**Background**

We sell ready-to-fly aircraft from a catalogue to survey and inspection firms. They need a battery hexacopter that carries a stabilised camera or their own instruments, works from an unattended docking station, and goes to other sites by van. One person sets it up, often in the rain.

**Goals**

- Carry 5 kg, counting the camera and its mount.
- Weigh 13.9 kg with batteries and camera.
- Fly 40 minutes on a charge, drawing 1,800 W on average.
- Give 70 N of thrust at each rotor for climbs and gusts.
- Aim the 600 g camera anywhere from the horizon to straight down.
- Pack without tools, propellers left on, into cases no larger than 900 by 900 by 800 mm inside.
- Make it impossible to set up an aircraft with a rotor turning the wrong way.
- Take a level touchdown at 1.5 m/s with full load and nothing bent.

**Constraints**

- 200 aircraft a year.
- The supply is 45.6 V nominal, to suit our customers' chargers.
- Protection is to IP54.
- Payloads fix with four M4 screws on a 50 mm square and plug into an eight-contact M12 A-coded socket at 12 V. They are up to 350 mm tall.
- The docking station centres the aircraft with two bars that spread until they stand 500 mm apart, 45 to 60 mm above the pad.
- The airframe, without batteries, camera and bought electronics, should cost no more than €2,500 to make.
- We machine, cut and fold sheet, weld, print, paint and assemble in house. Regular suppliers provide castings, forgings, extrusions, plastic and rubber mouldings, composite laminates, springs, circuit boards and cable sets.

The designer's answer:

## What the aircraft has to lift and survive

I estimate 17.2 kg ready to fly, before cables. With the 1.1 kg camera and gimbal exchanged for 5 kg of payload, that is 21.1 kg, or 207 N. Three cases size the structure:

- Full thrust: 6 × 70 = 420 N, 2.0 times the weight. The aircraft then pulls 420 / 21.1 = 20 m/s².
- One arm at full thrust: 70 N, 780 mm from the centre.
- Touchdown: ½ × 21.1 × 1.5² = 23.7 J.

## Rotors, arms and shell: the choices

| Question | Option | Result |
|---|---|---|
| Propeller | 27 inch | Hovering at 21.1 kg takes 1,280 W in ideal air, so 1,800 W needs 71% efficiency |
| | 32 inch | 1,080 W ideal, but the rotors stand 76 mm further out, on heavier and softer arms |
| | **29 inch** | 1,190 W ideal, 66% needed; arm 806 mm long |
| Packing | Arms fold sideways | The pod lands 388 mm from its joint, and the next joint is 392 mm away |
| | Arms fold down | The propeller reaches 756 mm below an arm plane 520 mm high; turned level, it crosses its neighbours |
| | **Arms pull out** | Body 784 mm across and 698 mm high |
| Shell | Carbon laminate that carries the arms | Lighter, but hand lay-up on every aircraft works against the €2,500 |
| | Nylon shell that carries the arms | Its stubs grow 2 mm as they take up moisture, and the arms would move |
| | **Nylon shell round a metal frame** | Heavier, cheap to mould, free to swell |

The rotor axes stand on a 780 mm radius, which leaves 43 mm between propeller discs.

## From rotor to frame

Each arm is a 50 × 0.8 mm 6061 tube. At the joint it carries 70 × 388 = 27 N m, or 18 MPa. A turned spigot enters a socket by 50 mm. The socket runs inward to a moulded rib, where 43 N m gives 35 MPa in its 45 × 0.8 mm section. The rib turns that moment into a pair of forces in two sheet decks 86 mm apart: 70 × 630 / 86 = 510 N in each.

The hull only slides on the sockets. It stops 4 mm short of the collars when dry, and elastic tape joins it to the belly plate.

## A coupling that can't be got wrong

A cam lever closes a collar on the slit mouth of the socket. The lever rests past dead centre. A sprung button snaps into the end of the slit and holds the arm even if the lever is left open. The blind-mate contacts are turned 45° one way for anticlockwise arms and the other way for clockwise ones, so a wrong arm stops 10 mm short of home.

## Turning the rotors and aiming the camera

The rotors are driven directly by 85 rpm/V motors.

- Hovering at 21.1 kg takes about 1.16 N m at 2,360 rpm (estimated), against 1.5 N m rated.
- Full thrust takes 1.16 × 70 / 34.5 = 2.35 N m, against 2.5 N m peak.
- That is 2.35 / 0.112 = 21 A, inside the motor's 25 A and the controller's 60 A.
- The motor has two 12 × 21 × 5 mm ball bearings. The lower one takes the 70 N of lift, through a clip on the shaft.
- The propeller's screws stand 20 mm apart on anticlockwise rotors and 23 mm on clockwise ones. With one spacing, a replacement of the wrong hand would fit.

Each gimbal axis has a 0.15 N m motor with its own bearings. The estimated imbalance is 3, 2 and 7 N mm in yaw, roll and pitch. Box tubes of 30 × 10 mm link the motors and hide the leads between them.

## Payload on springs, aircraft on bows

Two 15 mm box beams under the belly carry the payload mount past the electronics. The payload plate rests on four silicone dampers of 3.5 N/mm each. At full thrust 5 kg presses with 100 N, which uses 100 / 14 = 7.1 of their 7.6 mm. There a damper's two 5.2 mm ends meet and take any surplus. Ends of 4 mm would leave 10 mm, and a load 2.7 mm off centre toward a damper would squeeze it past its 27 N.

Two bent bows form the legs, in 25 × 1.5 mm 7075-T6 tube. A leg yields at 614 mm³ × 500 MPa / 244 mm = 1,260 N. The four legs store about 35 J by then, where a 1 mm wall would store 25 J, barely the 23.7 J of a touchdown. In 6061-T6 they would store under a third of that. The saddles sit below ribs, so landing forces don't rest on thin sheet alone. Blocks on the legs face inward, 250 mm either side of the centre, for the station's bars.

## Materials and processes at 200 aircraft a year

| Pieces | Material | Process | What it asks of the shape |
|---|---|---|---|
| Hull | PA6 | Rotomoulded, routed | Even 2.4 mm wall, generous radii |
| Canopy | PC | Thermoformed | 3° draft, 1.1 mm wall |
| Ribs, pod shells, tees, dock blocks | PA6-GF30 | Injection moulded | 0.6° draft on most walls, cored bosses |
| Lids; rain rings and vent covers | PC-ABS; ASA | Injection moulded | Thin walls |
| Decks, motor plates, mount plates | 6061-T6 | Laser cut | Flat |
| Camera cradle | 5052-H32 | Laser cut, folded | 5 mm inside radius |
| Sockets, spigots | 6061-T6 | Turned | Round, then slit and drilled |
| Collars; levers | 6061-T6; 7075-T6 | Milled | Mostly flat profiles |
| Bows; skids | 7075-T6; 6061-T6 | Tube, bent soft and aged | Bend radii of 4 to 5 diameters |
| Mast, antenna towers, skid and dock caps | PA12 | Printed | No tooling for one to four an aircraft |

Six ribs or pods an aircraft make 1,200 a year, enough to pay for a mould. The single large hull gets a cheaper rotomoulding tool. Neither our shop nor our regular suppliers bend and age tube, so a source must be found.

## Power, leads and weather

Two bought 22.8 V, 30 Ah packs in series sit under the canopy, which leaves the belly free for payloads. Anti-spark plugs rated 150 A match six motors at 25 A. A board on the belly plate feeds six keyed outlets, a 12 V supply and two separate 5 V supplies for the flight controller. All arm leads run inside the tubes.

The canopy squeezes a 5 mm foam gasket by 1.9 mm, outside a raised neck. Each pod draws cooling air through filter cloth below, and its turning lid overlaps a rain ring above.

## Building and servicing it

1. Fix ribs, beams and saddles to the belly plate, then set the fitted hull on its tape.
2. Build each arm and set its clamp on that arm at the bench, then bond the socket into its rib.
3. Fit the board, harness, avionics deck and battery floor.
4. Clamp on the landing gear, hang the mount and gimbal, and fit propellers, packs and canopy.

Three latches free the canopy. The battery sockets stand on posts from the belly plate, so once the packs are off, the floor lifts out with no lead to undo. Four screws and one plug release the gimbal.

## Check against the brief

| Target | Verdict |
|---|---|
| 5 kg payload | Met in flight if the load is centred: thrust is 2.0 times weight, and each damper carries 25 of its 27 N. Off-centre loads are to be tested; from about 2 mm off toward a damper, its ends meet at full thrust |
| 13.9 kg | Missed: about 17.2 kg before cables, partly the price of a nylon shell and metal tubes. The excess is 17.2 - 13.9 = 3.3 kg, more than the 1.5 kg that hull and arm tubes weigh together. Does the buyer accept that, or shall we weigh and price a carbon airframe? |
| 40 minutes at 1,800 W | Met if the draw is 1,800 W: the packs hold 30 × 45.6 = 1,368 Wh, and 40 minutes take 1,200 Wh, which leaves 12% for landing. Packs of 25 Ah would be empty after 38 minutes. With 5 kg aboard the draw will probably be higher; at 1,368 / 0.667 = 2,050 W nothing is left for landing |
| 1,800 W average | Probably missed with 5 kg aboard, and to be tested: full load needs 66% efficiency, but the estimated torque and speed (2,360 rpm is 247 rad/s) already take 6 × 1.16 × 247 = 1,720 W at the shafts, so motors and controllers would have to be 96% efficient. With only the camera the shafts take about 1,720 × (17.2 / 21.1)^1.5 = 1,270 W. If the test confirms the miss, weight must come off: at the 13.9 kg target, 17.8 kg with full payload, they would take about 1,330 W |
| 70 N a rotor | To be tested: current suffices, but the estimated torque is only 6% below the motor's peak. If the test shows more, a stronger motor is needed |
| Camera aim | Met: pitch 90° up and down, yaw 170° either way. The aircraft turns for the rest, and where the landing gear or the whip antenna crosses the view |
| Packing | Met: body 784 mm across and 698 mm high, arms 806 mm long |
| No wrong rotor | Met at set-up by the turned contacts, and for a replacement propeller by its screw spacing. An adapter's own hand must be checked when one is replaced, and the direction of turning after work on a motor's leads |
| 1.5 m/s touchdown | Missed with 5 kg aboard. The bows store enough, but the dampers reach their ends from about 0.2 m/s and the mount can then bend. The payload plate and damper frame must be sized for the landing blow, and the battery floor checked for it: the legs push with about 4 × 1,260 × √(23.7 / 35) = 4,150 N, so the packs press on the floor with 4,150 × 6 / 21.1 = 1,180 N |
| 45.6 V | Met: 2 × 22.8 V in series |
| IP54 | To be tested |
| Set-up in the rain | Not shown: the contacts lie open while the arms are off. Sockets and spigots need caps, which aren't in the model yet |
| Payload fixing, 350 mm height | Met if the payload's top fits through the damper frame's 84 × 76 mm window with 7 mm to sway on every side: the plate is 444 mm above the pad, which leaves 94 mm. Wider tops need a spacer of about 30 mm, still to be designed |
| Payload socket | Met: M12 A-coded, eight contacts, 12 V fused at 2 A |
| Docking bars | Met: faces 500 mm apart, 38 to 66 mm up |
| Unattended station | Missed: it can land and be centred, but has no charging contacts, so someone must change or charge the packs. The dock blocks need charging and wake contacts, dead until docked; where the station's own contacts stand and what they carry must be settled first |
| €2,500 | Not costed; the moulded hull and metal tubes serve it, but every piece must be priced before release |

Two more weak spots remain. After a firm landing with full load, the payload mount must be inspected. The arms ring at an estimated 21 to 25 Hz, below the 39 Hz of hovering, so the rotors pass through that resonance at every start. That needs a test before the first flight.

Open points, not settled in the model below:

- Holding up release: payload plate, damper frame and battery floor fit for the landing blow, dock contacts, coupling caps, payload spacer, a source for bent tube, the price of every piece
- For the buyer to settle: weight or cost

design.py (build123d, millimetres) builds the pieces and their assembly, and ends with product, the parts list, where each made piece names the folder of its shop programs. Its other words: bodies: what moves as one, the first standing still; joins: how the copies of a body hold; joints: a tree, each at 0 in the pose drawn; followers: pushed along until they touch; cables: drawn only; order: each copy with the way it comes from, and how far; show: about six seconds of the product at work; carries: the load of its use; yearly: how many are made in a year; spec: the ratings, loads, sizes and flows of such a product; drives: what moves each axis; tools: tool points with their payload; balances: it walks, flies, swims or balances. Part 1 of 4:

FILE: design.py
import functools
import math

from build123d import *


# Layout
ARM_Z = 520  # plane of the six arms
ROTOR_R = 780
ARM_ANGLES = [60 * k for k in range(6)]
BLADE_ANGLES = [90, 152, 36, 92, 157, 20]
BOND = 0.1  # glue line, a side
LEAD_IN = 0.4
EDGE_BREAK = 0.3  # on the cut edges that a hand meets
PILOT_D, SCREW_CLEAR = 2.3, 3.2  # for 2.9 thread-forming screws
M3_CLEAR, M4_CLEAR = 3.4, 4.5
INSERT_D, INSERT_L, CLINCH_D = 4, 5, 5.4  # holes for M3 heat-set inserts and M4 clinch nuts
SKIN, DRAFT = 1.2, 0.6  # of the moulded and printed shells
ROOT_R, CORNER_R = 0.8, 1.2  # inside radii of mouldings: at a wall's foot, and between upright walls
BOX_CORNER = 0.8  # of extruded box tube

# Hull, from the plane of the arms
HULL_R, HULL_BOTTOM, HULL_TOP, HULL_EDGE = 196, -55, 50, 6
HULL_WALL = 2.4
NECK_R, NECK_H, HATCH_R, STUB_BORE = 188, 15, 177, 45.25
# The nylon hull swells and shrinks freely: its stubs slide on the sockets, and elastic tape seals it to the belly plate
STUB_GAP, STUB_SEAL_D, STUB_SEAL_BORE, STUB_SEAL_T, BELLY_SEAL_T = 4, 48, 44, 3, 2
ARM_D, STUB_END = 50, 360  # dry from the mould; the stubs swell to 362 in the air
FLARE_START, FLARE_R, FLARE_ANGLE, FLARE_BLEND = 290, 320, 22, 10
SLEEVE_D, SLEEVE_START, SLEEVE_RAMP = 54, 295, 8
BOSS_X, BOSS_D, BOSS_TOP, BOSS_BLEND, TOWER_H = 328, 42, 36, 3, 40
TOWER_ROOF, TOWER_SEAT, TOWER_TENON = 2, 28, 4
VENT_ANGLES = [a + 30 for a in ARM_ANGLES]
VENT_W, VENT_TOP, VENT_CORNER, VENT_FLOOR, VENT_SLOPE, VENT_T = 66, -6, 15, 187, 30, 3.3
VENT_HOLE_Z, VENT_HOLE_SIDE, VENT_DUCT, MEMBRANE_SIZE = -18, 10, 1.7, (31, 11, 0.3)
PANEL_ANGLE, PANEL_Z, PANEL_W, PANEL_H, PANEL_T = 210, 19, 82, 28, 4
DISPLAY_SIZE, DISPLAY_TURN, BUTTON_TURN, BUTTON_D, BUTTON_HEAD, BUTTON_FACE = (18, 44, 2.5), -3, 8, 12, 1.5, 9
BUTTON_THREAD, BUTTON_L, BUTTON_TAB, BUTTON_POLE, BUTTON_TRAVEL = 12, 18, 5, 2.5, 1.5
BUTTON_TABS = [(x * BUTTON_POLE, y * BUTTON_POLE) for y in (1, -1) for x in (1, -1)]  # two to a pole

# Canopy and its latches
GASKET_D, GASKET_BORE, GASKET_T, GASKET_SQUEEZE, RIM_R = 394, 379, 5, 1.9, 197.5
TRIM_H, TRIM_W, TRIM_FLOOR = 6, 6.8, 2
CANOPY_Z = ARM_Z + HULL_TOP + GASKET_T - GASKET_SQUEEZE + TRIM_FLOOR
CANOPY_H, CANOPY_WALL, CANOPY_DRAFT = 97, 1.1, 3
CANOPY_ARCS = [(520, 13), (165, 21), (51, 53)]  # radius and turn, from the crown down
CANOPY_R = 195.6
CROWN_W, CROWN_R, CROWN_CORNER, CROWN_STEP = 246, 190, 70, 1.5
LATCH_ANGLES = [270, 30, 150]
LATCH_Z, LATCH_REACH, LATCH_HOLES = 45, 17, [-8, -22]
LATCH_T, LATCH_PIVOT, BAIL_PIVOT, BAIL_D, BAIL_PLAY = 1, 6.2, (-5, 0, 4.6), 2, 0.05
LATCH_FREE, LATCH_OPEN, BAIL_OPEN = 80, 105, 90  # the bail clears the hook; the bail at its stop ends the lever's swing
CATCH_HOLES = [(7, -5), (7, 5)]
BACKING_T, CATCH_BACKING_T, CATCH_FLAT = 3, 1, 0.3

# Frame inside the hull
DECK_T, BELLY_R, FLOOR_R = 1.2, 185, 175
RIB_X, RIB_L, RIB_TOP, RIB_LIP, RIB_WALL = 150, 42, 29, 2, 1.5
RIB_BOTTOM = HULL_BOTTOM - BELLY_SEAL_T
RIB_SIDE, RAIL_CORES = 20, (12, 10)  # upper, lower
RAIL_WIDTHS, RAIL_POCKETS = (7.6, 6.6), [(4.8, 27), (3.8, 28)]  # upper, lower
RIB_SCREWS = [(s * RIB_SIDE, along) for s in (-1, 1) for along in (-17.5, 17.5)]
RIB_FROM = RIB_X - RIB_L / 2
BELLY_TOP = ARM_Z + RIB_BOTTOM
BELLY_T = 1
BELLY_Z = BELLY_TOP - BELLY_T
FLOOR_Z = ARM_Z + RIB_TOP
FLOOR_TOP = FLOOR_Z + DECK_T

# Arm coupling
COLLAR_D, COLLAR_L, CLAMP_L, SKIRT_D = 52, 28, 12, 51.5  # a clamp band at the mouth, and a skirt toward the hull
COLLAR_BORE, SKIRT_BORE, FINGER_W, SET_SCREW_AT = 45.05, 49.5, 16, 8
CLAMP_MIDDLE = (CLAMP_L - COLLAR_L) / 2
JOINT_X = STUB_END + STUB_GAP + COLLAR_L
SOCKET_D, SOCKET_WALL, SOCKET_BORE, SOCKET_DEPTH = 45, 0.8, 43.6, 58
SOCKET_L = JOINT_X - RIB_FROM - RIB_LIP
SLIT_W, SLIT_FLARE = 3.3, 2  # closes 0.3 without pinching the key
COAX_HOLE = 10  # passes the lead's SMA plug
SPIGOT_D, SPIGOT_L, SPIGOT_TAIL, SPIGOT_BORE = 43.54, 50, 25, 39.4
SPIGOT_WALL, SPIGOT_RELIEF, RELIEF_SPANS = 1.2, 41.2, [(42, 28), (10, 3)]
SEAL_AT, SEAL_W, SEAL_ROOT = 45, 2, 41.2  # O-ring 40 x 1.5
PIN_D, PIN_L, PIN_PRESS, PIN_FREE = 3, 4, 2.98, 3.1  # dowels and their holes
KEY_AT, TUBE_PIN_AT, NOTCH_L = 13, 3, 5  # the key enters the slit 6 before the contacts meet
LOCK_AT, LOCK_D, LOCK_HOLE, LOCK_TRAVEL = 21.5, 7, 7.4, 3.3  # a sprung button snaps into the slit's round end
LOCK_CASE_D, LOCK_CASE_L, LOCK_FACE = 9, 12, 21.25
CARRIER_T, CARRIER_PANEL, CONTACT_D, CONTACT_FLAT = 6, 2, 24, 9
CONTACTS = [(-4, -4, 3.5), (4, -4, 3.5), (-4, 5, 1), (0, 6, 1), (4, 5, 1)]  # across, up, pin
PLUG_RECESS, PLUG_L, CONTACT_L, CONTACT_GAP = 11, 10, 9, 0.5
RECEPTACLE_L, RECEPTACLE_NECK, RECEPTACLE_FLOAT, CLIP_ROOT, CLIP_T = 18, 20, 0.3, 19, 1.2  # DIN 471 20 x 1.2
PLUG_AT, PANEL_AT = SPIGOT_L - PLUG_RECESS, SOCKET_DEPTH - CARRIER_T
HAND_TURNS = (45, -45)  # of the connectors, for anticlockwise and clockwise arms: a wrong arm stops 10 short
LUG_HALF, LUG_DROP, LUG_BLEND, DRAW_DROP, DRAW_SEAT, COLLAR_SLIT = 13, 31, 5.2, 26, 7.2, 3.5
CAM_R, CAM_THROW, CAM_PAST, CAM_SEAT, CAM_WASHER = 6, 1, 0.25, 9.4, (4.3, 9, 0.8)
BARREL_D, LEVER_W, LEVER_T, LEVER_SLOT = 7, 12, 3.2, 4.5
LEVER_START, LEVER_END, LEVER_OPEN, BARREL_PLAY, BARREL_EDGE = 227, 74, 102, 0.06, 0.3
CAM_CENTRE = (-LUG_HALF - CAM_WASHER[2] - CAM_R, -DRAW_DROP - CAM_PAST)
CAM_PIVOT = (CAM_CENTRE[0] - CAM_THROW, -DRAW_DROP)
ARM_WALL = 0.8
PLUG_IN_ARM = ARM_D - 2 * ARM_WALL - 2 * BOND

# Motor pod, from where the rotor axis meets the arm's
POD_R, POD_TOP, POD_BOTTOM = 75, 32, -28
POD_SIDE_R, POD_TUCK, POD_CORNER_R, POD_NECK, POD_BLEND = 54, 18, 18, 88, 8
POD_MOUTH, POD_HATCH, POD_TENON, POD_ROUND = 116, 90, 30, 3
ARM_L = ROTOR_R - POD_NECK - JOINT_X
POST_R, POST_D, POST_CAP = 52, 8.4, 7
COVER_HOLES, COVER_BOSS_D, COVER_BOSS_H = [(x, y) for x in (-47, 47) for y in (-22, 22)], 6.2, 10
COVER_D, COVER_T = 116, 0.8
AIR_SLOTS, AIR_SLOT_W = [(24, 66), (31, 52), (38, 30)], 3.5  # off centre, length
FILTER_T, BULKHEAD_T, POD_LEAD_Z, POD_SIGNAL_Y = 0.5, 3, -16, 9
RING_D, RING_H = 118, 10.5
LID_FLAT, LID_Z, LID_TOP, LID_HUB_T = 23, 41, 50, 1.7
FOOT_D, FOOT_H = 30, 2  # the adapter seats on the bell through the lid, metal on metal
LID_ARCS = [(320, 6.5), (6.5, 80)]  # radius and turn, out to 130 across
LAMP_RISE, LAMP_D = 9, 6
VANES, VANE_FROM, VANE_TO = 12, 46, 55
MOTOR_D, MOTOR_H, MOTOR_PCD, BELL_PCD, SHAFT_D, PILOT = 87, 29, 36, 23, 12, 10
MOTOR_Z = LID_TOP - FOOT_H - MOTOR_H
BEARING_D, BEARING_W, BEARING_Z = 21, 5, [2, 15.5]  # 6801
STATOR_D, STATOR_Z, STATOR_H, SLOTS, POLES = 81, 10, 10, 36, 42
MOTOR_PLATE_T = 2.5
POST_TOP = MOTOR_Z - MOTOR_PLATE_T
ESC_SIZE, ESC_HOLES = (66, 38, 18), [(-26, 0), (26, 0)]
ADAPTER_D, ADAPTER_H = 36, 8
ADAPTER_SINK_D, ADAPTER_SINK = 6, 3.3
PROP_Z = LID_TOP + ADAPTER_H
PROP_HUB_H, PROP_PITCHES = 6.5, (20, 23)  # for anticlockwise and clockwise rotors: a wrong propeller can't be screwed on
PROP_HOLES = [[(-pitch / 2, 0), (pitch / 2, 0)] for pitch in PROP_PITCHES]
CLAMP_D, CLAMP_T = 32, 1
# 29 x 9.5 inch blade: radius, leading edge, trailing edge, height of the leading edge, pitch angle, thickness, share of aerofoil
BLADE = [(14, 17, -17, 3.3, 0, 8, 0), (42, 17, -17, 3.5, 1, 7, 0.1), (68, 19, -23, 4, 10, 6, 0.6), (95, 22, -36, 4.5, 17, 5.5, 1), (128, 24, -42, 5, 17, 5, 1),
         (170, 23, -42, 5, 13, 4.5, 1), (220, 19, -38, 5, 10, 4, 1), (270, 16, -31, 5, 8, 3, 1), (312, 12, -23, 5, 7, 2.4, 1), (345, 9, -15, 5, 6, 1.8, 1), (368, 4, -7, 5, 6, 1.2, 1)]

# Satellite mast and pod
MAST_W, MAST_DEPTH, MAST_CORNER, MAST_Z = 40, 32, 6, 22
MAST_RUN, MAST_BEND, MAST_ANGLE, MAST_END = 198, 66, 72, 9
MAST_SCREW_TURN, MAST_CABLE_D = 4, 12
SAT_Y, SAT_Z, SAT_W, SAT_L, SAT_H = 283, 660, 92, 126, 38
SAT_CORNER, SAT_CROWN, SAT_EDGE = 24, 330, 10
SAT_FLOOR_T, SAT_DRAIN, SAT_SLOT, SAT_LEAD_Y, SAT_LEAD_D = 3, 0.5, (22, 9), 6.5, 8
SAT_MAST_HOLES, SAT_COVER_HOLES = [(-13, 0), (13, 0)], [(x, y) for x in (-28, 28) for y in (-43, 43)]
PUCK_D, PUCK_H, PUCK_Y = 50, 15, 25.5

# Antennas on SMA sockets, 1/4-36
SMA_D, SMA_PITCH, SMA_L, SMA_HOLE, SMA_NUT, SMA_AF, SMA_BACK = 6.35, 0.706, 10, 6.5, 2, 8, 7
ANTENNA_D, ANTENNA_H = 32, 48
WHIP_AT, WHIP_L = (150, 80), 288

# Landing gear
BOW_D, BOW_WALL, SKID_D, SKID_WALL = 25, 1.5, 22, 0.8
BOW_Y, LEG_LEAN, LEG_END = 117, 14, 14
BOW_BEND = 125
SKID_X, SKID_FLAT, SKID_BEND, SKID_RISE, SKID_TIP = 318, 205, 88, 25, 33
SKID_CAP_H, SKID_CAP_EDGE, SKID_CAP_TENON = 8, 7, 10
SADDLE_X, SADDLE_W, SADDLE_L, SADDLE_H, SADDLE_BOLT, CLAMP_GAP = 74, 12, 48, 15.5, 20, 0.5
SADDLE_TENON, SADDLE_CAP_EAR, SADDLE_CAP_WALL = 8, 7.5, 2.5
BEAM_W, BEAM_WALL, BEAM_L = 15, 1, 2 * BOW_Y - SADDLE_L - 6
BOW_Z = BELLY_Z - SADDLE_H
TEE_BOLTS, TEE_HALF, TEE_TOP, TEE_WALL, TEE_L = [0, 23, 35], 15, 42, 2, 34  # along the leg from the skid
SKID_Z = SKID_D / 2 + TEE_WALL
BLOCK_W, BLOCK_REACH, BLOCK_BOTTOM, BLOCK_TOP, BLOCK_WALL = 54, 68, 25, 53, 1.6
BAND_FROM, BAND_TO, BAND_DEPTH, BAND_EAR, BAND_SCREW = 43, 69, 20, 7, 23
BAND_MIDDLE, PEG_D = (BAND_FROM + BAND_TO) / 2, 3
EAR_POCKET = (12, 3.4)
LEG_HOLES = [*TEE_BOLTS[1:], BAND_MIDDLE]
BAND_SCREWS = [(s * BAND_SCREW, w) for s in (-1, 1) for w in (BAND_FROM + 4, BAND_TO - 4)]

# Batteries and avionics
PACK_SIZE, PACK_X, PACK_PAD_T, PAD_T = (90, 210, 78), 45, 5, 3
PACK_Z = FLOOR_TOP + PACK_PAD_T
STRAP_Y, STRAP_W, STRAP_T = 55, 20, 1.2
STOP_LEG, STOP_T, STOP_L, STOP_RIVETS, RIVET_HOLE = 15, 1.5, 60, [(-20, 8), (20, 8)], 3.1
INLET_X, INLET_Y, INLET_SIZE, INLET_POLE, INLET_SCREW = 24, -146, (16, 34), 9, 15
INLET_LIFT, INLET_FLANGE = 80, 3
INLET_Z = BELLY_TOP + INLET_LIFT
BOARD_APOTHEM, BOARD_T, BOARD_LIFT, DECK_LIFT, WASHER_T = 65, 2, 8, 30, 0.5
BOARD_HOLES = [(x, y) for x in (-54, 54) for y in (-31, 31)]
BOARD_Z = BELLY_Z + BOARD_LIFT
BOARD_TOP = BOARD_Z + BOARD_T
OUTLET_R, OUTLET_POLE, OUTLET_SIZE, OUTLET_PIN, OUTLET_HOLE = 49, 3.6, (17, 15.5, 8), 3, 2.8  # XT60PW
OUTLET_TAB_AT, OUTLET_TAB_SPAN, OUTLET_SLOT = 6, 13.5, (1.7, 0.6)  # its two anchor tabs
TERMINALS, TERMINAL_H = [(11, -57), (-11, -57)], 8  # plus, minus
TERMINAL_PINS, TERMINAL_HOLE = [(2.54 * (j - 1.5), 2.54 * (k - 1.5)) for j in range(4) for k in range(4)], 1.5
HEADERS, HEADER_H = [(-13.5, 54), (-4.5, 54), (4.5, 54), (13.5, 54)], 10  # radio, flight controller, its second feed, payload
AVIONICS_Z = BOARD_TOP + WASHER_T + DECK_LIFT
AVIONICS_TOP = AVIONICS_Z + DECK_T
CONTROLLER_SIZE, RADIO_SIZE, MODULE_SIZE = (36, 70, 18), (85, 53, 16), (25, 40, 12)
RADIO_Y, RADIO_HOLES, MODULE_X = -66, [(-36, 0), (36, 0)], 38
PALM_W, PALM_T, CRIMP_D, CRIMP_END = 11, 2, 6.8, 20.5
SENSOR_AT, MAIN_LEAD_Z = (TERMINALS[0][0], -94), BOARD_TOP + TERMINAL_H + CRIMP_D / 2
STATUS_AT, COUPLER_AT = (0, 155), (-105, 60)
COUPLER_D, COUPLER_L, COUPLER_BACK, COUPLER_THREAD, COUPLER_DEEP = 16, 10, 9, 12, 8.5  # M12 A-coded, IEC 61076-2-101
ELBOW_D, ELBOW_AT, ELBOW_L = 15, 17.5, 29

# Payload mount and gimbal
GIMBAL_Y, GIMBAL_Z, CAMERA_TILT = 16, 316, 30
CAMERA_W, CAMERA_L, CAMERA_EDGE, HOOD_W, HOOD_L, LENS_D = 72, 110, 4, 76, 8, 46
CAMERA_ASIDE, CAMERA_AHEAD, CAMERA_DROP = 12, 18, 1  # off the axes, so that it balances the motors and arms
CAMERA_TRIM, SENSOR_SIZE = 2, (20, 20, 5)  # slots trim the balance either way
HANGER_L, HANGER_AF, HANGER_PASS, MOUNT_T, GIMBAL_PLATE_T = 35, 7, 8.5, 2.5, 2
DAMPER_PITCH, DAMPER_D, DAMPER_H, DAMPER_TAP, DAMPER_WALL = 90, 22, 18, 5.2, 1.7  # 3.5 N/mm each: 17 Hz with the gimbal, 8 Hz with 5 kg
PAYLOAD_PITCH = 50  # four M4 as VESA 50 x 50
PAYLOAD_ARM_W, PAYLOAD_TIP_W, PAYLOAD_TIP_L, PAYLOAD_ROUND = 30, 12, 8, 6  # the plate's arms taper from its nuts to past the dampers
HANGER_Z = BELLY_Z - BEAM_WALL
FRAME_Z = HANGER_Z - HANGER_L - MOUNT_T
PAYLOAD_Z = FRAME_Z + MOUNT_T + DAMPER_H
SERVO_D, SERVO_H, SERVO_PCD, SERVO_LEAD_D = 46, 25, 24, 8
BOX_W, BOX_H, BOX_WALL, BOX_BEND, BOX_END, DRIVER_D = 30, 10, 1.2, 30, 15, 6.5  # the yaw and roll arms are box tubes
BRACKET_T, BRACKET_W, BRACKET_BEND = 4, 36, 5
CRADLE_SINK_D = 6.8  # ISO 10642 M3
STABILISER_SIZE, STABILISER_UP = (36, 30, 10), 32
# reach to the inner face of the upright, height of its bolt circle
CRADLE = (CAMERA_W / 2 - CAMERA_DROP, CAMERA_W / 2 + CAMERA_TRIM + BRACKET_T)
ROLL_ARM = (CRADLE[1] + SERVO_H - CAMERA_ASIDE, 81)
YAW_ARM = (ROLL_ARM[1] + SERVO_H - CAMERA_AHEAD, PAYLOAD_Z - GIMBAL_PLATE_T - SERVO_H - GIMBAL_Z)

UP = (Align.CENTER, Align.CENTER, Align.MIN)
DOWN = (Align.CENTER, Align.CENTER, Align.MAX)
CUT = Mode.SUBTRACT
FLIP = Rot(180, 0, 0)
ALONG_ARM = Location(Plane.YZ)  # z along the arm, y up
LEG = Rot(0, -LEG_LEAN, 0)  # z up the leg, x outward


def sin(angle):
    return math.sin(math.radians(angle))


def cos(angle):
    return math.cos(math.radians(angle))


def tan(angle):
    return math.tan(math.radians(angle))


def polar(radius, angle):
    return radius * cos(angle), radius * sin(angle)


def bolt_circle(diameter, start=45, count=4):
    return [polar(diameter / 2, start + 360 * k / count) for k in range(count)]


def square(pitch):
    return [(x * pitch / 2, y * pitch / 2) for x in (-1, 1) for y in (-1, 1)]


def radial(angle, radius, z, side=0):
    """A seat on a round wall: z points outward, x up."""
    return Rot(0, 0, angle) * Location(Plane((radius, side, z), x_dir=(0, 0, 1), z_dir=(1, 0, 0)))


def turned(*profile):
    """A body of revolution about z through (radius, z) corners."""
    with BuildPart() as body:
        with BuildSketch(Plane.XZ):
            with BuildLine():
                Polyline(*profile, close=True)
            make_face()
        revolve()
    return body.part


def cored_pilot(depth):
    """The room of a tapered core pin for a thread-forming screw, from z = 0 up."""
    lean = depth / 2 * tan(DRAFT)
    return turned((0, 0), (PILOT_D / 2 + lean, 0), (PILOT_D / 2 - lean, depth), (0, depth))


def cored_pocket(size, depth):
    """The room of a tapered core with a rounded tip, from z = 0 up."""
    with BuildPart() as room:
        with BuildSketch():
            RectangleRounded(*size, CORNER_R)
        extrude(amount=depth, taper=DRAFT)
        fillet(room.edges().group_by(Axis.Z)[-1], ROOT_R)
    return room.part


LATCH_SEATS = [radial(a, HULL_R, LATCH_Z) for a in LATCH_ANGLES]
CATCH_Z = ARM_Z + LATCH_Z + LATCH_REACH - CANOPY_Z - BAIL_PIVOT[2] * tan(CANOPY_DRAFT) - BAIL_PLAY
CATCH_SEATS = [radial(a, CANOPY_R - CATCH_FLAT - CATCH_Z * tan(CANOPY_DRAFT), CATCH_Z) * Rot(0, CANOPY_DRAFT, 0) for a in LATCH_ANGLES]
MAST_SEATS = [radial(90 + s * MAST_SCREW_TURN, HULL_R, MAST_Z) for s in (-1, 1)]
DISPLAY_SEAT = radial(PANEL_ANGLE + DISPLAY_TURN, HULL_R, PANEL_Z)
BUTTON_SEAT = radial(PANEL_ANGLE + BUTTON_TURN, HULL_R, PANEL_Z)
HULL_HOLES = [
    *[(seat * Pos(x, 0), M3_CLEAR) for seat in LATCH_SEATS for x in LATCH_HOLES],
    *[(radial(a, VENT_FLOOR, VENT_HOLE_Z, s * VENT_HOLE_SIDE), 6) for a in VENT_ANGLES for s in (-1, 1)],
    *[(Pos(s * BOSS_X, 0, BOSS_TOP), TOWER_SEAT) for s in (-1, 1)],
    *[(seat, SCREW_CLEAR) for seat in MAST_SEATS],
    (radial(90, HULL_R, MAST_Z), MAST_CABLE_D), (DISPLAY_SEAT, 6), (BUTTON_SEAT, BUTTON_D + 0.2)]
RIB_ENDS = [Plane((0, y, 0), x_dir=(1, 0, 0), z_dir=(0, inward, 0)) for y, inward in ((RIB_TOP, -1), (RIB_BOTTOM, 1))]
LAMP_SEAT = Pos(POD_R - POD_SIDE_R, 0) * Rot(0, 90 - LAMP_RISE, 0) * Pos(0, 0, POD_SIDE_R)
RIB_HOLES = [tuple((Rot(0, 0, a) * Pos(RIB_X + along, side)).position)[:2] for a in ARM_ANGLES for side, along in RIB_SCREWS]
SADDLES = [(x, y) for y in (-BOW_Y, BOW_Y) for x in (-SADDLE_X, SADDLE_X)]
SADDLE_HOLES = [(x, y + s * SADDLE_BOLT) for x, y in SADDLES for s in (-1, 1)]
CLINCH_HOLES = SADDLE_HOLES + BOARD_HOLES
HANGERS = [(x * SADDLE_X, y * DAMPER_PITCH / 2) for x in (-1, 1) for y in (-1, 1)]
HANGER_HOLES = [(x, y + GIMBAL_Y) for x, y in HANGERS]
BEAM_HOLES = [(0, y) for x, y in HANGER_HOLES if x > 0]
STOP_SEATS = [Rot(0, 0, a) * Pos(0, PACK_SIZE[1] / 2 + 0.5) for a in (0, 180)]
STOP_HOLES = [tuple((seat * Pos(*p)).position)[:2] for seat in STOP_SEATS for p in STOP_RIVETS]
INLETS = [(s * INLET_X, INLET_Y) for s in (1, -1)]
INLET_HOLES = [(x + s * INLET_SCREW, y) for x, y in INLETS for s in (-1, 1)]
LEG_RUN = (BOW_Z - SKID_Z) / cos(LEG_LEAN)
BOW_CORNER = BOW_BEND * tan((90 - LEG_LEAN) / 2)
LEG_L = LEG_RUN - BOW_CORNER - LEG_END
BOW_FLAT = SKID_X - LEG_RUN * sin(LEG_LEAN) - BOW_CORNER
LEG_FOOT = (SKID_X - LEG_END * sin(LEG_LEAN), (LEG_END - LEG_RUN) * cos(LEG_LEAN))
SKID_END = (SKID_FLAT + SKID_BEND * sin(SKID_RISE) + SKID_TIP * cos(SKID_RISE), SKID_BEND * (1 - cos(SKID_RISE)) + SKID_TIP * sin(SKID_RISE))


# ---------------------------------------------------------------- hull and canopy

def vent_niche(grow):
    """The arched niche in the wall at +x, open downward."""
    wider = grow * tan((90 - VENT_SLOPE) / 2)
    with BuildPart() as niche:
        with BuildSketch(Plane.YZ.offset(VENT_FLOOR - grow)):
            with Locations((0, VENT_TOP - 50)):
                RectangleRounded(VENT_W + 2 * wider, 100 + 2 * wider, VENT_CORNER + wider)
        extrude(amount=14, taper=-VENT_SLOPE)
        fillet(niche.faces().sort_by(Axis.X)[0].edges(), VENT_T + 1 + grow)
    return niche.part


@functools.cache
def hull_form(inset):
    """The hull's skin, or the room that lies inset inside it."""
    r, sleeve_r = ARM_D / 2 - inset, SLEEVE_D / 2 - inset
    with BuildPart() as flare:
        with BuildSketch():
            with BuildLine():
                arc = JernArc((FLARE_START, r), (-1, 0), FLARE_R + inset, -FLARE_ANGLE)
                Polyline(arc @ 1, ((arc @ 1).X, 0), (STUB_END - inset, 0), (STUB_END - inset, r), arc @ 0)
            make_face()
        revolve(axis=Axis.X)
    with BuildPart() as boss:
        with BuildSketch():
            Polygon((SLEEVE_START, 0), (STUB_END - inset, 0), (STUB_END - inset, sleeve_r - 1), (STUB_END - inset - 1, sleeve_r),
                    (SLEEVE_START + SLEEVE_RAMP, sleeve_r), (SLEEVE_START, r - 0.5), align=None)
        revolve(axis=Axis.X)
        with Locations((BOSS_X, 0)):
            Cylinder(BOSS_D / 2 - inset, BOSS_TOP - inset, align=UP)
        fillet(boss.edges().filter_by(GeomType.BSPLINE), BOSS_BLEND + inset)
        fillet(boss.edges().group_by(Axis.Z)[-1], 0.8)
    with BuildPart() as form:
        Cylinder(HULL_R - inset, 200, rotation=(0, 0, 30))
        with PolarLocations(0, 6):
            add(flare.part)
        fillet(form.edges().filter_by(GeomType.BSPLINE), FLARE_BLEND + inset)
        split(bisect_by=Plane.XY.offset(HULL_BOTTOM + inset))
        split(bisect_by=Plane.XY.offset(HULL_TOP - inset), keep=Keep.BOTTOM)
        fillet(form.edges().group_by(Axis.Z)[0], HULL_EDGE - inset)
        fillet(form.edges().group_by(Axis.Z)[-1], 0.8)
        with BuildSketch(Plane.XY.offset(HULL_TOP - inset)):
            Circle(NECK_R - inset)
        extrude(amount=NECK_H)
        neck = form.edges().filter_by(GeomType.CIRCLE).filter_by(lambda e: abs(e.radius - NECK_R + inset) < 0.01).sort_by(Axis.Z)
        fillet(neck[0], 1 + inset)
        fillet(form.edges().filter_by(GeomType.CIRCLE).filter_by(lambda e: abs(e.radius - NECK_R + inset) < 0.01).sort_by(Axis.Z)[-1], HULL_EDGE - inset)
        with PolarLocations(0, 2):
            add(boss.part)
        with PolarLocations(0, 6, VENT_ANGLES[0]):
            add(vent_niche(inset), mode=CUT)
    return form.part


def make_hull():
    with BuildPart() as hull:
        add(hull_form(0))
        add(hull_form(HULL_WALL), mode=CUT)
        Cylinder(HATCH_R, 200, mode=CUT)
        with PolarLocations(STUB_END, 6):
            Cylinder(STUB_BORE / 2, 4 * HULL_WALL, rotation=(0, 90, 0), mode=CUT)
        for size in {d for _, d in HULL_HOLES}:
            with Locations(*[seat for seat, d in HULL_HOLES if d == size]):
                Cylinder(size / 2, 4 * HULL_WALL, mode=CUT)
    return hull.part


def make_antenna_tower():
    """Its socket is fitted on the bench, in a hexagon that keeps it from turning."""
    tenon = TOWER_SEAT / 2 - BOND
    with BuildPart() as room:
        with Locations((0, 0, SKIN)):
            Cylinder(BOSS_D / 2 - SKIN, TOWER_H - TOWER_ROOF - SKIN, align=UP)
        fillet(room.edges().group_by(Axis.Z)[-1], BOSS_BLEND)
    with BuildPart() as tower:
        Cylinder(BOSS_D / 2, TOWER_H, align=UP)
        fillet(tower.edges().group_by(Axis.Z)[-1], 4)
        Cylinder(tenon, TOWER_TENON, align=DOWN)
        chamfer(tower.edges().group_by(Axis.Z)[0], LEAD_IN)
        add(room.part, mode=CUT)
        Cylinder(tenon - SKIN, 2 * TOWER_TENON, mode=CUT)
        with BuildSketch(Plane.XY.offset(TOWER_H - TOWER_ROOF)):
            Circle(SMA_AF - 1)
            RegularPolygon(SMA_AF / 2 + BOND, 6, major_radius=False, mode=CUT)
        extrude(amount=-SMA_NUT)
        Hole(SMA_HOLE / 2)
    return tower.part


def make_stub_seal():  # glued to the stub, and stretched over the socket, on which it slides
    return ring(STUB_SEAL_BORE, STUB_SEAL_D, STUB_SEAL_T)


def make_vent_cover():
    """Air for the barometer enters at the foot, where rain drains, and passes a membrane in the wall high up."""
    with BuildPart() as cover:
        add(vent_niche(-BOND / 2))
        Cylinder(HULL_R, 300, rotation=(0, 0, 180), mode=Mode.INTERSECT)
        split(bisect_by=Plane((HULL_R, 0, HULL_BOTTOM), z_dir=(sin(3), 0, cos(3))))
        add(vent_niche(-VENT_T), mode=CUT)
        with BuildSketch(Plane.YZ.offset(VENT_FLOOR)):
            with Locations((0, VENT_TOP - 50)):
                RectangleRounded(VENT_W - 12, 88, VENT_CORNER - 6)
        extrude(amount=VENT_DUCT, taper=5, mode=CUT)
    return cover.part


def make_display_bezel():
    with BuildPart() as bezel:
        with BuildSketch(Plane(radial(PANEL_ANGLE, HULL_R - 10, PANEL_Z))):
            RectangleRounded(PANEL_H, PANEL_W, 6)
        extrude(amount=20)
        Cylinder(HULL_R + PANEL_T, 200, mode=Mode.INTERSECT)
        Cylinder(HULL_R + 0.05, 200, mode=CUT)
        with Locations(DISPLAY_SEAT):
            Cylinder(3, 20, mode=CUT)
            with Locations((0, 0, 1)):
                Box(DISPLAY_SIZE[0] + 0.4, DISPLAY_SIZE[1] + 0.4, 10, align=UP, mode=CUT)
        with Locations(BUTTON_SEAT):
            Cylinder(BUTTON_D / 2 + 0.2, 20, mode=CUT)
            with Locations((0, 0, PANEL_T - 1)):
                Cylinder(BUTTON_D / 2 + 1.5, 10, align=UP, mode=CUT)
    return bezel.part


def dome(inset):
    with BuildPart() as body:
        with BuildSketch(Plane.XZ):
            with BuildLine():
                at, way = Vector(0, CANOPY_H - inset), Vector(1, 0)
                for radius, turn in CANOPY_ARCS:
                    arc = JernArc(at, way, radius - inset, -turn)
                    at, way = arc @ 1, arc % 1
                skirt = at + way * 35
                Polyline(at, skirt, (0, skirt.Y), (0, CANOPY_H - inset))
            make_face()
        revolve()
    return body.part


@functools.cache
def canopy_form(inset):
    """The dome with its raised middle panel, running on below the trim line."""
    with BuildPart() as form:
        for z in (30, 110):
            taper = (z - 40) * tan(CANOPY_DRAFT) + inset
            with BuildSketch(Plane.XY.offset(z)) as plan:
                Circle(CROWN_R - taper)
                Rectangle(CROWN_W + 4 - 2 * taper, 3 * CROWN_R, mode=Mode.INTERSECT)
                fillet(plan.vertices(), CROWN_CORNER - taper)
        loft(ruled=True)
        add(dome(inset - CROWN_STEP), mode=Mode.INTERSECT)
        add(dome(inset))
        with Locations(*[seat * Pos(0, 0, -inset) for seat in CATCH_SEATS]):  # flats, so that the catches don't strain the wall
            Box(100, 40, 5, align=UP, mode=CUT)
    return form.part


def make_canopy():
    with BuildPart() as canopy:
        add(canopy_form(0))
        split(bisect_by=Plane.XY)
        add(canopy_form(CANOPY_WALL), mode=CUT)
        with Locations(*[seat * Pos(*p) for seat in CATCH_SEATS for p in CATCH_HOLES]):
            Cylinder(M3_CLEAR / 2, 8, mode=CUT)
    return canopy.part


def make_rim_gasket():
    with BuildPart() as gasket:
        with BuildSketch():
            Circle(GASKET_D / 2)
            Circle(GASKET_BORE / 2, mode=CUT)
        extrude(amount=GASKET_T)
    return gasket.part


def make_edge_trim():
    with BuildPart() as trim:
        with BuildSketch(Plane.XZ):
            with Locations((RIM_R - TRIM_W / 2, TRIM_H / 2 - TRIM_FLOOR)):
                RectangleRounded(TRIM_W, TRIM_H, 1.4)
            lean = TRIM_H * tan(CANOPY_DRAFT)
            inner, outer = CANOPY_R - CANOPY_WALL - 0.05, CANOPY_R + 0.05
            Polygon((inner, 0), (outer, 0), (outer - lean, TRIM_H), (inner - lean, TRIM_H), align=None, mode=CUT)
        revolve()
    return trim.part


def backing_plate(holes, d, thickness):
    (x0, y0), (x1, y1) = holes
    with BuildPart() as plate:
        with BuildSketch():
            with Locations(((x0 + x1) / 2, (y0 + y1) / 2)):
                RectangleRounded(abs(x1 - x0) + 9, abs(y1 - y0) + 9, 2)
            with Locations(*holes):
                Circle(d / 2, mode=CUT)
        extrude(amount=thickness)
    return plate.part


def make_latch_backing():
    return backing_plate([(x, 0) for x in LATCH_HOLES], 3, BACKING_T)


def make_catch_backing():
    return backing_plate(CATCH_HOLES, M3_CLEAR, CATCH_BACKING_T)


# ---------------------------------------------------------------- frame

def make_root_rib():
    """Passes an arm's bending moment to the two decks as shear; z runs along the arm, y up."""
    seat, half = SOCKET_D / 2 + BOND / 2, RIB_L / 2
    flare, outer = half * tan(DRAFT), seat + RIB_WALL
    upper, lower = RIB_ENDS
    with BuildPart() as rib:
        with BuildSketch() as outline:  # the sleeve and two cheeks, each with a rail for either deck
            Circle(outer + flare)
            with GridLocations(2 * RIB_SIDE, 0, 2, 1):
                Rectangle(RIB_WALL, -RIB_BOTTOM, align=(Align.CENTER, Align.MAX))
                for y, width, core in zip((RIB_TOP, RIB_BOTTOM), RAIL_WIDTHS, RAIL_CORES):
                    with Locations((0, y)):
                        RectangleRounded(width, 2 * (core + RIB_WALL), 1)
            fillet(outline.vertices().filter_by(lambda v: abs(v.Y) > 1 and Vector(v).length < outer + 2 * flare), CORNER_R)
            fillet(outline.vertices().filter_by(lambda v: v.Y < -outer and abs(abs(v.X) - RIB_SIDE) < RIB_WALL), CORNER_R)
        extrude(amount=half, taper=DRAFT)
        mirror(about=Plane.XY)
        for end in RIB_ENDS:
            split(bisect_by=end)
        with BuildSketch():  # the web stands over the landing gear's saddle
            Rectangle(2 * RIB_SIDE, -RIB_BOTTOM, align=(Align.CENTER, Align.MAX))
        extrude(amount=RIB_WALL / 2, both=True)
        web = rib.faces().filter_by(Plane.XY).filter_by_position(Axis.Z, -RIB_WALL, RIB_WALL)
        fillet(web.edges().filter_by_position(Axis.Y, RIB_BOTTOM + 1, 0), ROOT_R)
        with Locations(upper), Locations(*RIB_SCREWS):
            add(turned((0, 0), (INSERT_D / 2, 0), (INSERT_D / 2, INSERT_L), (INSERT_D / 2 - flare, RAIL_CORES[0]), (0, RAIL_CORES[0])), mode=CUT)
        with Locations(lower), Locations(*RIB_SCREWS):
            add(cored_pilot(RAIL_CORES[1]), mode=CUT)
        for end, pocket, core in zip(RIB_ENDS, RAIL_POCKETS, RAIL_CORES):
            with Locations(end), GridLocations(2 * RIB_SIDE, 0, 2, 1):
                add(cored_pocket(pocket, core), mode=CUT)
        add(turned((0, -half), (seat - 2, -half), (seat - 2, RIB_LIP - half), (seat, RIB_LIP - half), (seat + 2 * flare, half), (0, half)), mode=CUT)
        with BuildSketch(Plane.XY.offset(RIB_LIP - half)):  # a key clocks the socket
            with Locations((0, 0.5 - seat)):
                Rectangle(PIN_D, 2)
        extrude(amount=PIN_D, taper=DRAFT)
    return rib.part


def make_belly_plate():
    with BuildPart() as plate:
        with BuildSketch():
            Circle(BELLY_R)
            for spots, d in ((RIB_HOLES, SCREW_CLEAR), (CLINCH_HOLES, CLINCH_D), (HANGER_HOLES, M4_CLEAR), (INLET_HOLES, M3_CLEAR),
                             ([COUPLER_AT], COUPLER_D + 0.2), ([WHIP_AT, STATUS_AT], SMA_HOLE)):
                with Locations(*spots):
                    Circle(d / 2, mode=CUT)
        extrude(amount=BELLY_T)
        chamfer(plate.faces().sort_by(Axis.Z)[0].outer_wire().edges(), EDGE_BREAK)
    return plate.part


def make_belly_beam():
    """Bonded under the belly plate from saddle to saddle, it carries the payload past the avionics."""
    with BuildPart() as beam:
        with BuildSketch(Plane.XZ):
            RectangleRounded(BEAM_W, BEAM_W, BOX_CORNER)
            Rectangle(BEAM_W - 2 * BEAM_WALL, BEAM_W - 2 * BEAM_WALL, mode=CUT)
        extrude(amount=BEAM_L / 2, both=True)
        with Locations(*BEAM_HOLES):
            Cylinder(M4_CLEAR / 2, BEAM_W, align=UP, mode=CUT)
            Cylinder(HANGER_PASS / 2, BEAM_W, align=DOWN, mode=CUT)
    return beam.part


def make_battery_floor():
    with BuildPart() as floor:
        with BuildSketch():
            Circle(FLOOR_R)
            with GridLocations(56, 66, 3, 3):
                RectangleRounded(46, 56, 8, mode=CUT)
            with Locations(*[polar(139, a) for a in (26, 154, 206, 334)]):
                Circle(28, mode=CUT)
            with Locations((0, 146)):
                Circle(20, mode=CUT)
            with PolarLocations(RIB_X, 6):
                Circle(14, mode=CUT)
            with GridLocations(2 * (PACK_X + PACK_SIZE[0] / 2 + 1.5), 2 * STRAP_Y, 2, 2):
                RectangleRounded(3, STRAP_W + 3, 1, mode=CUT)
            with Locations(*INLETS):
                RectangleRounded(INLET_SIZE[0] + 1, INLET_SIZE[1] + 1, 3, mode=CUT)
            for spots, d in ((RIB_HOLES, SCREW_CLEAR), (STOP_HOLES, RIVET_HOLE)):
                with Locations(*spots):
                    Circle(d / 2, mode=CUT)
        extrude(amount=DECK_T)
    return floor.part


def make_battery_stop():
    with BuildPart() as stop:
        with BuildSketch(Plane.YZ):
            Rectangle(STOP_LEG, STOP_T, align=Align.MIN)
            Rectangle(STOP_T, STOP_LEG, align=Align.MIN)
        extrude(amount=STOP_L / 2, both=True)
        with Locations(*STOP_RIVETS):
            Hole(RIVET_HOLE / 2)
    return stop.part


def make_battery_pad():
    with BuildPart() as pad:
        with BuildSketch():
            RectangleRounded(172, 90, 6)
        extrude(amount=PACK_PAD_T)
    return pad.part


def make_controller_pad():
    with BuildPart() as pad:
        with BuildSketch():
            RectangleRounded(*CONTROLLER_SIZE[:2], 3)
        extrude(amount=PAD_T)
    return pad.part


def make_avionics_deck():
    with BuildPart() as deck:
        with BuildSketch() as plan:
            Rectangle(120, 76)
            with Locations((0, RADIO_Y + 8)):
                Rectangle(RADIO_SIZE[0], RADIO_SIZE[1])
            fillet(plan.vertices(), 6)
            with Locations((0, RADIO_Y + 6)):
                RectangleRounded(54, 32, 6, mode=CUT)
            with Locations(*BOARD_HOLES, *[(x, y + RADIO_Y) for x, y in RADIO_HOLES]):
                Circle(M3_CLEAR / 2, mode=CUT)
        extrude(amount=DECK_T)
    return deck.part


def make_distribution_board():
    with BuildPart() as board:
        with BuildSketch():
            RegularPolygon(BOARD_APOTHEM, 6, major_radius=False, rotation=30)
            with Locations(*BOARD_HOLES):
                Circle(SCREW_CLEAR / 2, mode=CUT)
            with Locations(*TERMINALS), Locations(*TERMINAL_PINS):
                Circle(TERMINAL_HOLE / 2, mode=CUT)
            with PolarLocations(OUTLET_R + OUTLET_PIN, 6), GridLocations(0, 2 * OUTLET_POLE, 1, 2):
                Circle(OUTLET_HOLE / 2, mode=CUT)
            with PolarLocations(OUTLET_R + OUTLET_PIN + OUTLET_TAB_AT, 6), GridLocations(0, OUTLET_TAB_SPAN, 1, 2):
                SlotOverall(*OUTLET_SLOT, mode=CUT)
        extrude(amount=BOARD_T)
    return board.part


# ---------------------------------------------------------------- arm coupling: z along the arm from the joint face, y up

def make_socket():
    outer, raw, bore = SOCKET_D / 2, SOCKET_D / 2 - SOCKET_WALL, SOCKET_BORE / 2
    mouth = SLIT_W / 2 + SLIT_FLARE
    with BuildPart() as socket:
        add(turned((raw, -SOCKET_L), (outer, -SOCKET_L), (outer, 0), (bore + LEAD_IN, 0), (bore, -1), (bore, -SOCKET_DEPTH), (raw, -SOCKET_DEPTH - 0.5)))
        with BuildSketch(Plane.XZ):
            Rectangle(SLIT_W, 2 * LOCK_AT)
            Polygon((mouth, 0), (-mouth, 0), (0, -mouth), align=None)
            with Locations((0, -LOCK_AT)):
                Circle(LOCK_HOLE / 2)
            with Locations((0, -SOCKET_L)):
                SlotOverall(2 * NOTCH_L, PIN_FREE, rotation=90)
        extrude(amount=SOCKET_D, mode=CUT)
        with BuildSketch(Plane.XZ):
            for z, d in ((BOSS_X - JOINT_X, COAX_HOLE), (-CLAMP_L / 2, PIN_FREE)):
                with Locations((0, z)):
                    Circle(d / 2)
        extrude(amount=-SOCKET_D, mode=CUT)
    return socket.part


SPIGOT_OUTSIDE = [(SPIGOT_D / 2 - 0.6, -SPIGOT_L), (SPIGOT_D / 2, 1 - SPIGOT_L), (SPIGOT_D / 2, 0), (PLUG_IN_ARM / 2, 0), (PLUG_IN_ARM / 2, SPIGOT_TAIL - 1), (PLUG_IN_ARM / 2 - 0.4, SPIGOT_TAIL)]
SPIGOT_INSIDE = [(PLUG_IN_ARM / 2 - SPIGOT_WALL, SPIGOT_TAIL), (PLUG_IN_ARM / 2 - SPIGOT_WALL, 5), (SPIGOT_BORE / 2, 1), (SPIGOT_BORE / 2, LEAD_IN - SPIGOT_L), (SPIGOT_BORE / 2 + LEAD_IN, -SPIGOT_L)]
SPIGOT_HOLES = [(TUBE_PIN_AT, PIN_PRESS), (-KEY_AT, PIN_PRESS), (-LOCK_AT, LOCK_CASE_D + BOND)]


def make_spigot():
    with BuildPart() as spigot:
        add(turned(*SPIGOT_OUTSIDE, *SPIGOT_INSIDE))
        for start, end in RELIEF_SPANS:
            with Locations((0, 0, -start)):
                Cylinder(SPIGOT_RELIEF / 2, start - end, align=UP, mode=CUT)
        with BuildSketch(Plane.XY.offset(-SEAL_AT)):
            Circle(SPIGOT_D)
            Circle(SEAL_ROOT / 2, mode=CUT)
        extrude(amount=SEAL_W / 2, both=True, mode=CUT)
        with BuildSketch(Plane.XZ):
            for z, d in SPIGOT_HOLES:
                with Locations((0, z)):
                    Circle(d / 2)
        extrude(amount=SPIGOT_D, mode=CUT)
    return spigot.part


def contact_outline(diameter, play=0):
    """The flat clocks the connector."""
    with BuildSketch() as outline:
        Circle(diameter / 2 + play)
        with Locations((0, CONTACT_FLAT + play)):
            Rectangle(diameter, diameter, align=(Align.CENTER, Align.MIN), mode=CUT)
    return outline.sketch


def carrier_cup(bore, floor):
    r = bore / 2 - BOND
    with BuildPart() as cup:
        Cylinder(r, CARRIER_T, align=UP)
        chamfer(cup.edges().filter_by(GeomType.CIRCLE), LEAD_IN)
        with Locations((0, 0, floor)):
            Cylinder(r - SKIN, CARRIER_T, align=UP, mode=CUT)
    return cup.part


def make_socket_carrier():
    """The receptacle floats in it, so that the contacts carry no load."""
    with BuildPart() as carrier:
        add(carrier_cup(SOCKET_BORE, CARRIER_PANEL))
        extrude(contact_outline(RECEPTACLE_NECK, RECEPTACLE_FLOAT), amount=CARRIER_T, mode=CUT)
    return carrier.part


def make_spigot_carrier():
    """It shrouds the plug's pins and leads the receptacle onto them; it has a seat for the lock for either hand."""
    lock_z = SPIGOT_L - LOCK_AT
    seats = [radial(turn - 90, 0, lock_z) for turn in HAND_TURNS]
    with BuildPart() as carrier:
        with Locations(*seats):
            Cylinder(LOCK_CASE_D / 2 + SKIN, SPIGOT_BORE, align=UP)
        Cylinder(SPIGOT_BORE / 2 - BOND, SPIGOT_L, align=UP, mode=Mode.INTERSECT)
        add(carrier_cup(SPIGOT_BORE, SKIN))
        extrude(contact_outline(CONTACT_D, SKIN + BOND), amount=lock_z - LOCK_CASE_D / 2 + 1)
        extrude(contact_outline(CONTACT_D, 2 * BOND), amount=PLUG_RECESS, mode=CUT)
        chamfer(carrier.faces().sort_by(Axis.Z)[0].inner_wires()[0].edges(), 2 * LEAD_IN)
        extrude(contact_outline(CONTACT_D, BOND), amount=PLUG_RECESS + PLUG_L, mode=CUT)
        extrude(contact_outline(CONTACT_D, -1), amount=SPIGOT_L, mode=CUT)
        with Locations(*seats):
            Cylinder(LOCK_CASE_D / 2 + BOND, SPIGOT_BORE, align=UP, mode=CUT)
    return carrier.part

def collar_outline():
    with BuildSketch() as outline:
        Circle(COLLAR_D / 2)
        with Locations((0, -LUG_DROP / 2)):
            RectangleRounded(2 * LUG_HALF, LUG_DROP, 1.5)
        fillet(outline.vertices().filter_by(lambda v: -DRAW_DROP < v.Y < -1), LUG_BLEND)
    return outline.sketch


def make_collar():
    """Only its band bears, on the free end of the socket's slit; z runs toward the hull."""
    with BuildPart() as collar:
        extrude(Plane.XY.offset(CLAMP_MIDDLE) * collar_outline(), amount=CLAMP_L / 2, both=True)
        Hole(COLLAR_BORE / 2)
        chamfer(collar.edges().filter_by(GeomType.CIRCLE).filter_by(lambda e: e.is_closed), LEAD_IN)
        with BuildSketch(Plane.XY.offset(COLLAR_L / 2)):
            Circle(SKIRT_D / 2)
            Circle(SKIRT_BORE / 2, mode=CUT)
            Rectangle(FINGER_W, COLLAR_D, align=(Align.CENTER, Align.MAX), mode=CUT)  # open over the lock button
        extrude(amount=CLAMP_L - COLLAR_L)
        with Locations((0, 0, CLAMP_MIDDLE)):
            Cylinder(PIN_PRESS / 2, COLLAR_D, rotation=(-90, 0, 0), align=UP, mode=CUT)  # a dowel keeps it on the socket
            with Locations((-SET_SCREW_AT, -LUG_DROP)):  # a set screw keeps the draw screw's setting
                Cylinder(1.5, 2 * (LUG_DROP - DRAW_DROP), rotation=(90, 0, 0), mode=CUT)
            with Locations((0, -DRAW_DROP)):
                Box(COLLAR_SLIT, 20, COLLAR_L, mode=CUT)
                Cylinder(M4_CLEAR / 2, 3 * LUG_HALF, rotation=(0, 90, 0), mode=CUT)
            for side, d in ((-1, DRAW_SEAT), (1, CAM_SEAT)):
                with Locations((side * LUG_HALF, -DRAW_DROP)):
                    Cylinder(d / 2, 5, rotation=(0, side * 90, 0), align=UP, mode=CUT)
    return collar.part


def lever_outline():
    """The eccentric stands 14 degrees past dead centre when the blade lies on the collar."""
    middle = COLLAR_D / 2 + 0.03 + LEVER_T / 2
    with BuildSketch() as outline:
        with BuildLine():
            blade = CenterArc((0, 0), middle, LEVER_START, LEVER_END - LEVER_START)
            JernArc(blade @ 1, blade % 1, 14, 35)
            offset(amount=LEVER_T / 2)
        make_face()
        with Locations(CAM_CENTRE):
            Circle(CAM_R)
        fillet(outline.vertices().sort_by_distance(Vector(CAM_CENTRE) + Vector(-CAM_R, CAM_R / 2))[0], 3.5)
    return outline.sketch


def make_clamp_lever():
    with BuildPart() as lever:
        extrude(lever_outline(), amount=LEVER_W / 2, both=True)
        with Locations(CAM_PIVOT):
            Hole(BARREL_D / 2)
            Box(20, 20, LEVER_SLOT, rotation=(0, 0, -45), align=(Align.MIN, Align.CENTER, Align.CENTER), mode=CUT)
    return lever.part


def make_cam_barrel():
    with BuildPart() as barrel:
        Cylinder((BARREL_D - BARREL_PLAY) / 2, LEVER_W)
        chamfer(barrel.edges().filter_by(GeomType.CIRCLE), BARREL_EDGE)
        Cylinder(2, BARREL_D, rotation=(0, 90, 0), mode=CUT)
    return barrel.part


def make_arm_tube():
    with BuildPart() as tube:
        with BuildSketch():
            Circle(ARM_D / 2)
            Circle(ARM_D / 2 - ARM_WALL, mode=CUT)
        extrude(amount=ARM_L)
        with BuildSketch(Plane.XZ):  # notches in line clock the pod to the spigot
            with Locations((0, 0), (0, ARM_L)):
                SlotOverall(2 * NOTCH_L, PIN_FREE, rotation=90)
        extrude(amount=ARM_D, mode=CUT)
    return tube.part


# ---------------------------------------------------------------- motor pod

def pod_barrel(inset):
    with BuildPart() as barrel:
        with BuildSketch(Plane.XZ):
            with BuildLine():
                side = CenterArc((POD_R - POD_SIDE_R, 0), POD_SIDE_R - inset, 50, -50 - POD_TUCK)
                corner = JernArc(side @ 1, side % 1, POD_CORNER_R - inset, POD_TUCK - 90)
                Polyline(corner @ 1, (0, (corner @ 1).Y), (0, (side @ 0).Y), side @ 0)
            make_face()
        revolve()
    return barrel.part


@functools.cache
def pod_form(inset):
    """The pod's skin, or the room that lies inset inside it; the neck's wall is twice as thick."""
    with BuildPart() as form:
        add(pod_barrel(inset))
        with BuildSketch(Plane.YZ):
            Circle(ARM_D / 2 - 2 * inset)
        extrude(amount=-POD_NECK * (2 if inset else 1))
        fillet(form.edges().filter_by(GeomType.BSPLINE), POD_BLEND + inset)
        split(bisect_by=Plane.XY.offset(POD_BOTTOM + inset))
        split(bisect_by=Plane.XY.offset(POD_TOP - inset), keep=Keep.BOTTOM)
        if inset:
            fillet(form.edges().group_by(Axis.Z)[-1], POD_ROUND - inset)
    return form.part


def pod_half(keep):
    tenon, end = PLUG_IN_ARM / 2, -POD_NECK - POD_TENON
    with BuildPart() as half:
        add(pod_form(0))
        with BuildSketch():
            Polygon((end - 2, 0), (-POD_NECK, 0), (-POD_NECK, tenon), (end + 1, tenon), (end, tenon - LEAD_IN), align=None)
        revolve(axis=Axis.X)
        add(pod_form(SKIN), mode=CUT)
        split(bisect_by=Plane.XY, keep=keep)
    return half.part


def make_pod_cup():
    with BuildPart() as post:  # four carry the motor plate, and their webs locate the shoulder
        with BuildSketch(Plane.XY.offset(POD_BOTTOM + SKIN / 2)) as plan:
            with Locations((POST_R, 0)):
                Circle(POST_D / 2)
                Rectangle(POD_R - POST_R, 1.5 * SKIN, align=(Align.MIN, Align.CENTER))
            fillet(plan.vertices().filter_by_position(Axis.X, POST_R, POST_R + POST_D), CORNER_R)
        extrude(amount=POST_TOP - POD_BOTTOM - SKIN / 2, taper=DRAFT)
    with BuildPart() as root:
        add(post.part)
        add(pod_barrel(SKIN / 2), rotation=(0, 0, 180), mode=Mode.INTERSECT)
        split(bisect_by=Plane.XY, keep=Keep.BOTTOM)
    with BuildPart() as head:
        add(post.part)
        add(pod_barrel(SKIN + BOND), rotation=(0, 0, 180), mode=Mode.INTERSECT)
        split(bisect_by=Plane.XY)
    with BuildPart() as cup:
        add(pod_half(Keep.BOTTOM))
        with BuildSketch(-Plane.XY.offset(SKIN / 2 - PLUG_IN_ARM / 2)):  # a key for the arm's notch
            with Locations((-POD_NECK, 0)):
                Rectangle(2 * PIN_D, PIN_D)
        extrude(amount=SKIN / 2 + ARM_WALL, taper=DRAFT)
        with PolarLocations(0, 4, 45):
            add(root.part)
        fillet(cup.edges(Select.NEW), SKIN / 2)
        with PolarLocations(0, 4, 45):
            add(head.part)
        with BuildSketch(Plane.XY.offset(POD_BOTTOM)):
            with Locations(*COVER_HOLES):
                Circle(COVER_BOSS_D / 2)
        extrude(amount=COVER_BOSS_H, taper=DRAFT)
        fillet(cup.edges(Select.NEW).group_by(Axis.Z)[-1], SKIN / 2)
        with BuildSketch(Plane.XY.offset(POD_BOTTOM)):
            with PolarLocations(POST_R, 4, 45):
                Circle(POST_D / 2 - SKIN)
        extrude(amount=POST_TOP - POST_CAP - POD_BOTTOM, taper=DRAFT, mode=CUT)
        with Locations((0, 0, POD_BOTTOM)):
            Cylinder(POD_HATCH / 2, 4 * SKIN, mode=CUT)
            with PolarLocations(POST_R, 4, 45):
                Cylinder(INSERT_D / 2, POST_TOP - POD_BOTTOM, align=UP, mode=CUT)
            with Locations(*COVER_HOLES):
                add(cored_pilot(COVER_BOSS_H), mode=CUT)
    return cup.part


def make_pod_shoulder():
    with BuildPart() as shoulder:
        add(pod_half(Keep.TOP))
        with Locations((0, 0, POD_TOP)):
            Cylinder(POD_MOUTH / 2, 4 * SKIN, mode=CUT)
        with Locations(LAMP_SEAT):
            Cylinder(LAMP_D / 2 + BOND, 6 * SKIN, mode=CUT)
    return shoulder.part


def make_rain_ring():
    """With the lid's rim it forms a labyrinth round the motor."""
    outer, tenon, lean = RING_D / 2, POD_MOUTH / 2 - BOND, RING_H * tan(DRAFT)
    return turned((tenon - 1, -2), (tenon - 0.1, -2), (tenon, -1.5), (tenon, 0), (outer, 0), (outer - lean, RING_H), (outer - lean - SKIN, RING_H), (outer - 2 * lean - SKIN, 1.5), (tenon - 1, 0.5))


def lid_form(inset):
    with BuildPart() as form:
        with BuildSketch(Plane.XZ):
            with BuildLine():
                at, way = Vector(LID_FLAT, LID_TOP - inset), Vector(1, 0)
                Line((0, at.Y), at)
                for radius, turn in LID_ARCS:
                    arc = JernArc(at, way, radius - inset, -turn)
                    at, way = arc @ 1, arc % 1
                rim = at + way * (LID_Z - at.Y) / way.Y
                Polyline(at, rim, (0, LID_Z), (0, LID_TOP - inset))
            make_face()
        revolve()
    return form.part


def make_pod_lid():
    """It turns with the bell; the vanes draw air through the pod."""
    with BuildPart() as vanes:
        with BuildSketch(-Plane.XY.offset(LID_TOP)):
            with PolarLocations(VANE_FROM, VANES, 180 / VANES):
                Rectangle(VANE_TO - VANE_FROM, 1.1, align=(Align.MIN, Align.CENTER))
        extrude(amount=LID_TOP - LID_Z, taper=DRAFT)
        add(lid_form(SKIN / 2), mode=Mode.INTERSECT)
    with BuildPart() as lid:
        add(lid_form(0))
        add(lid_form(SKIN), mode=CUT)
        add(vanes.part)
        with Locations((0, 0, LID_TOP)):
            Cone(ADAPTER_D / 2, LID_FLAT - 1, LID_HUB_T, align=DOWN)
        Hole(FOOT_D / 2 + BOND)
    return lid.part


def make_motor_plate():
    with BuildPart() as plate:
        with BuildSketch() as plan:
            Circle(MOTOR_PCD / 2 + 3)
            for angle in (45, 135):
                SlotOverall(2 * POST_R + POST_D, 13, rotation=angle)
            fillet(plan.vertices().filter_by(lambda v: abs(v.Y) > 1 and Vector(v).length < MOTOR_PCD), 6)
            Circle(10, mode=CUT)
            for spots, d in ((bolt_circle(MOTOR_PCD), M4_CLEAR), (bolt_circle(2 * POST_R), M3_CLEAR)):
                with Locations(*spots):
                    Circle(d / 2, mode=CUT)
        extrude(amount=MOTOR_PLATE_T)
    return plate.part


def make_pod_cover():
    """It carries and cools the speed controller."""
    with BuildPart() as cover:
        with BuildSketch():
            Circle(COVER_D / 2)
            for y, length in AIR_SLOTS:  # air inlets
                with GridLocations(0, 2 * y, 1, 2):
                    SlotOverall(length, AIR_SLOT_W, mode=CUT)
        extrude(amount=COVER_T)
        chamfer(cover.edges().group_by(Axis.Z)[0], EDGE_BREAK)
        with Locations(*COVER_HOLES, *ESC_HOLES):
            Hole(M3_CLEAR / 2)
    return cover.part


def make_pod_filter():
    """Water-repellent filter cloth over the cover's air inlets."""
    with BuildPart() as cloth:
        with BuildSketch():
            Circle(POD_HATCH / 2 - 0.5)
            RectangleRounded(ESC_SIZE[0] + 1, ESC_SIZE[1] + 1, 3, mode=CUT)
        extrude(amount=FILTER_T)
    return cloth.part


def make_pod_bulkhead():
    """It shuts the pod's air out of the arm."""
    with BuildPart() as bulkhead:
        with BuildSketch():
            Circle(ARM_D / 2 - 2 * SKIN - BOND)
            for x, d in ((-OUTLET_POLE, 3.5), (OUTLET_POLE, 3.5), (POD_SIGNAL_Y, 2.2)):
                with Locations((x, POD_LEAD_Z)):
                    Circle(d / 2, mode=CUT)
        extrude(amount=BULKHEAD_T)
    return bulkhead.part
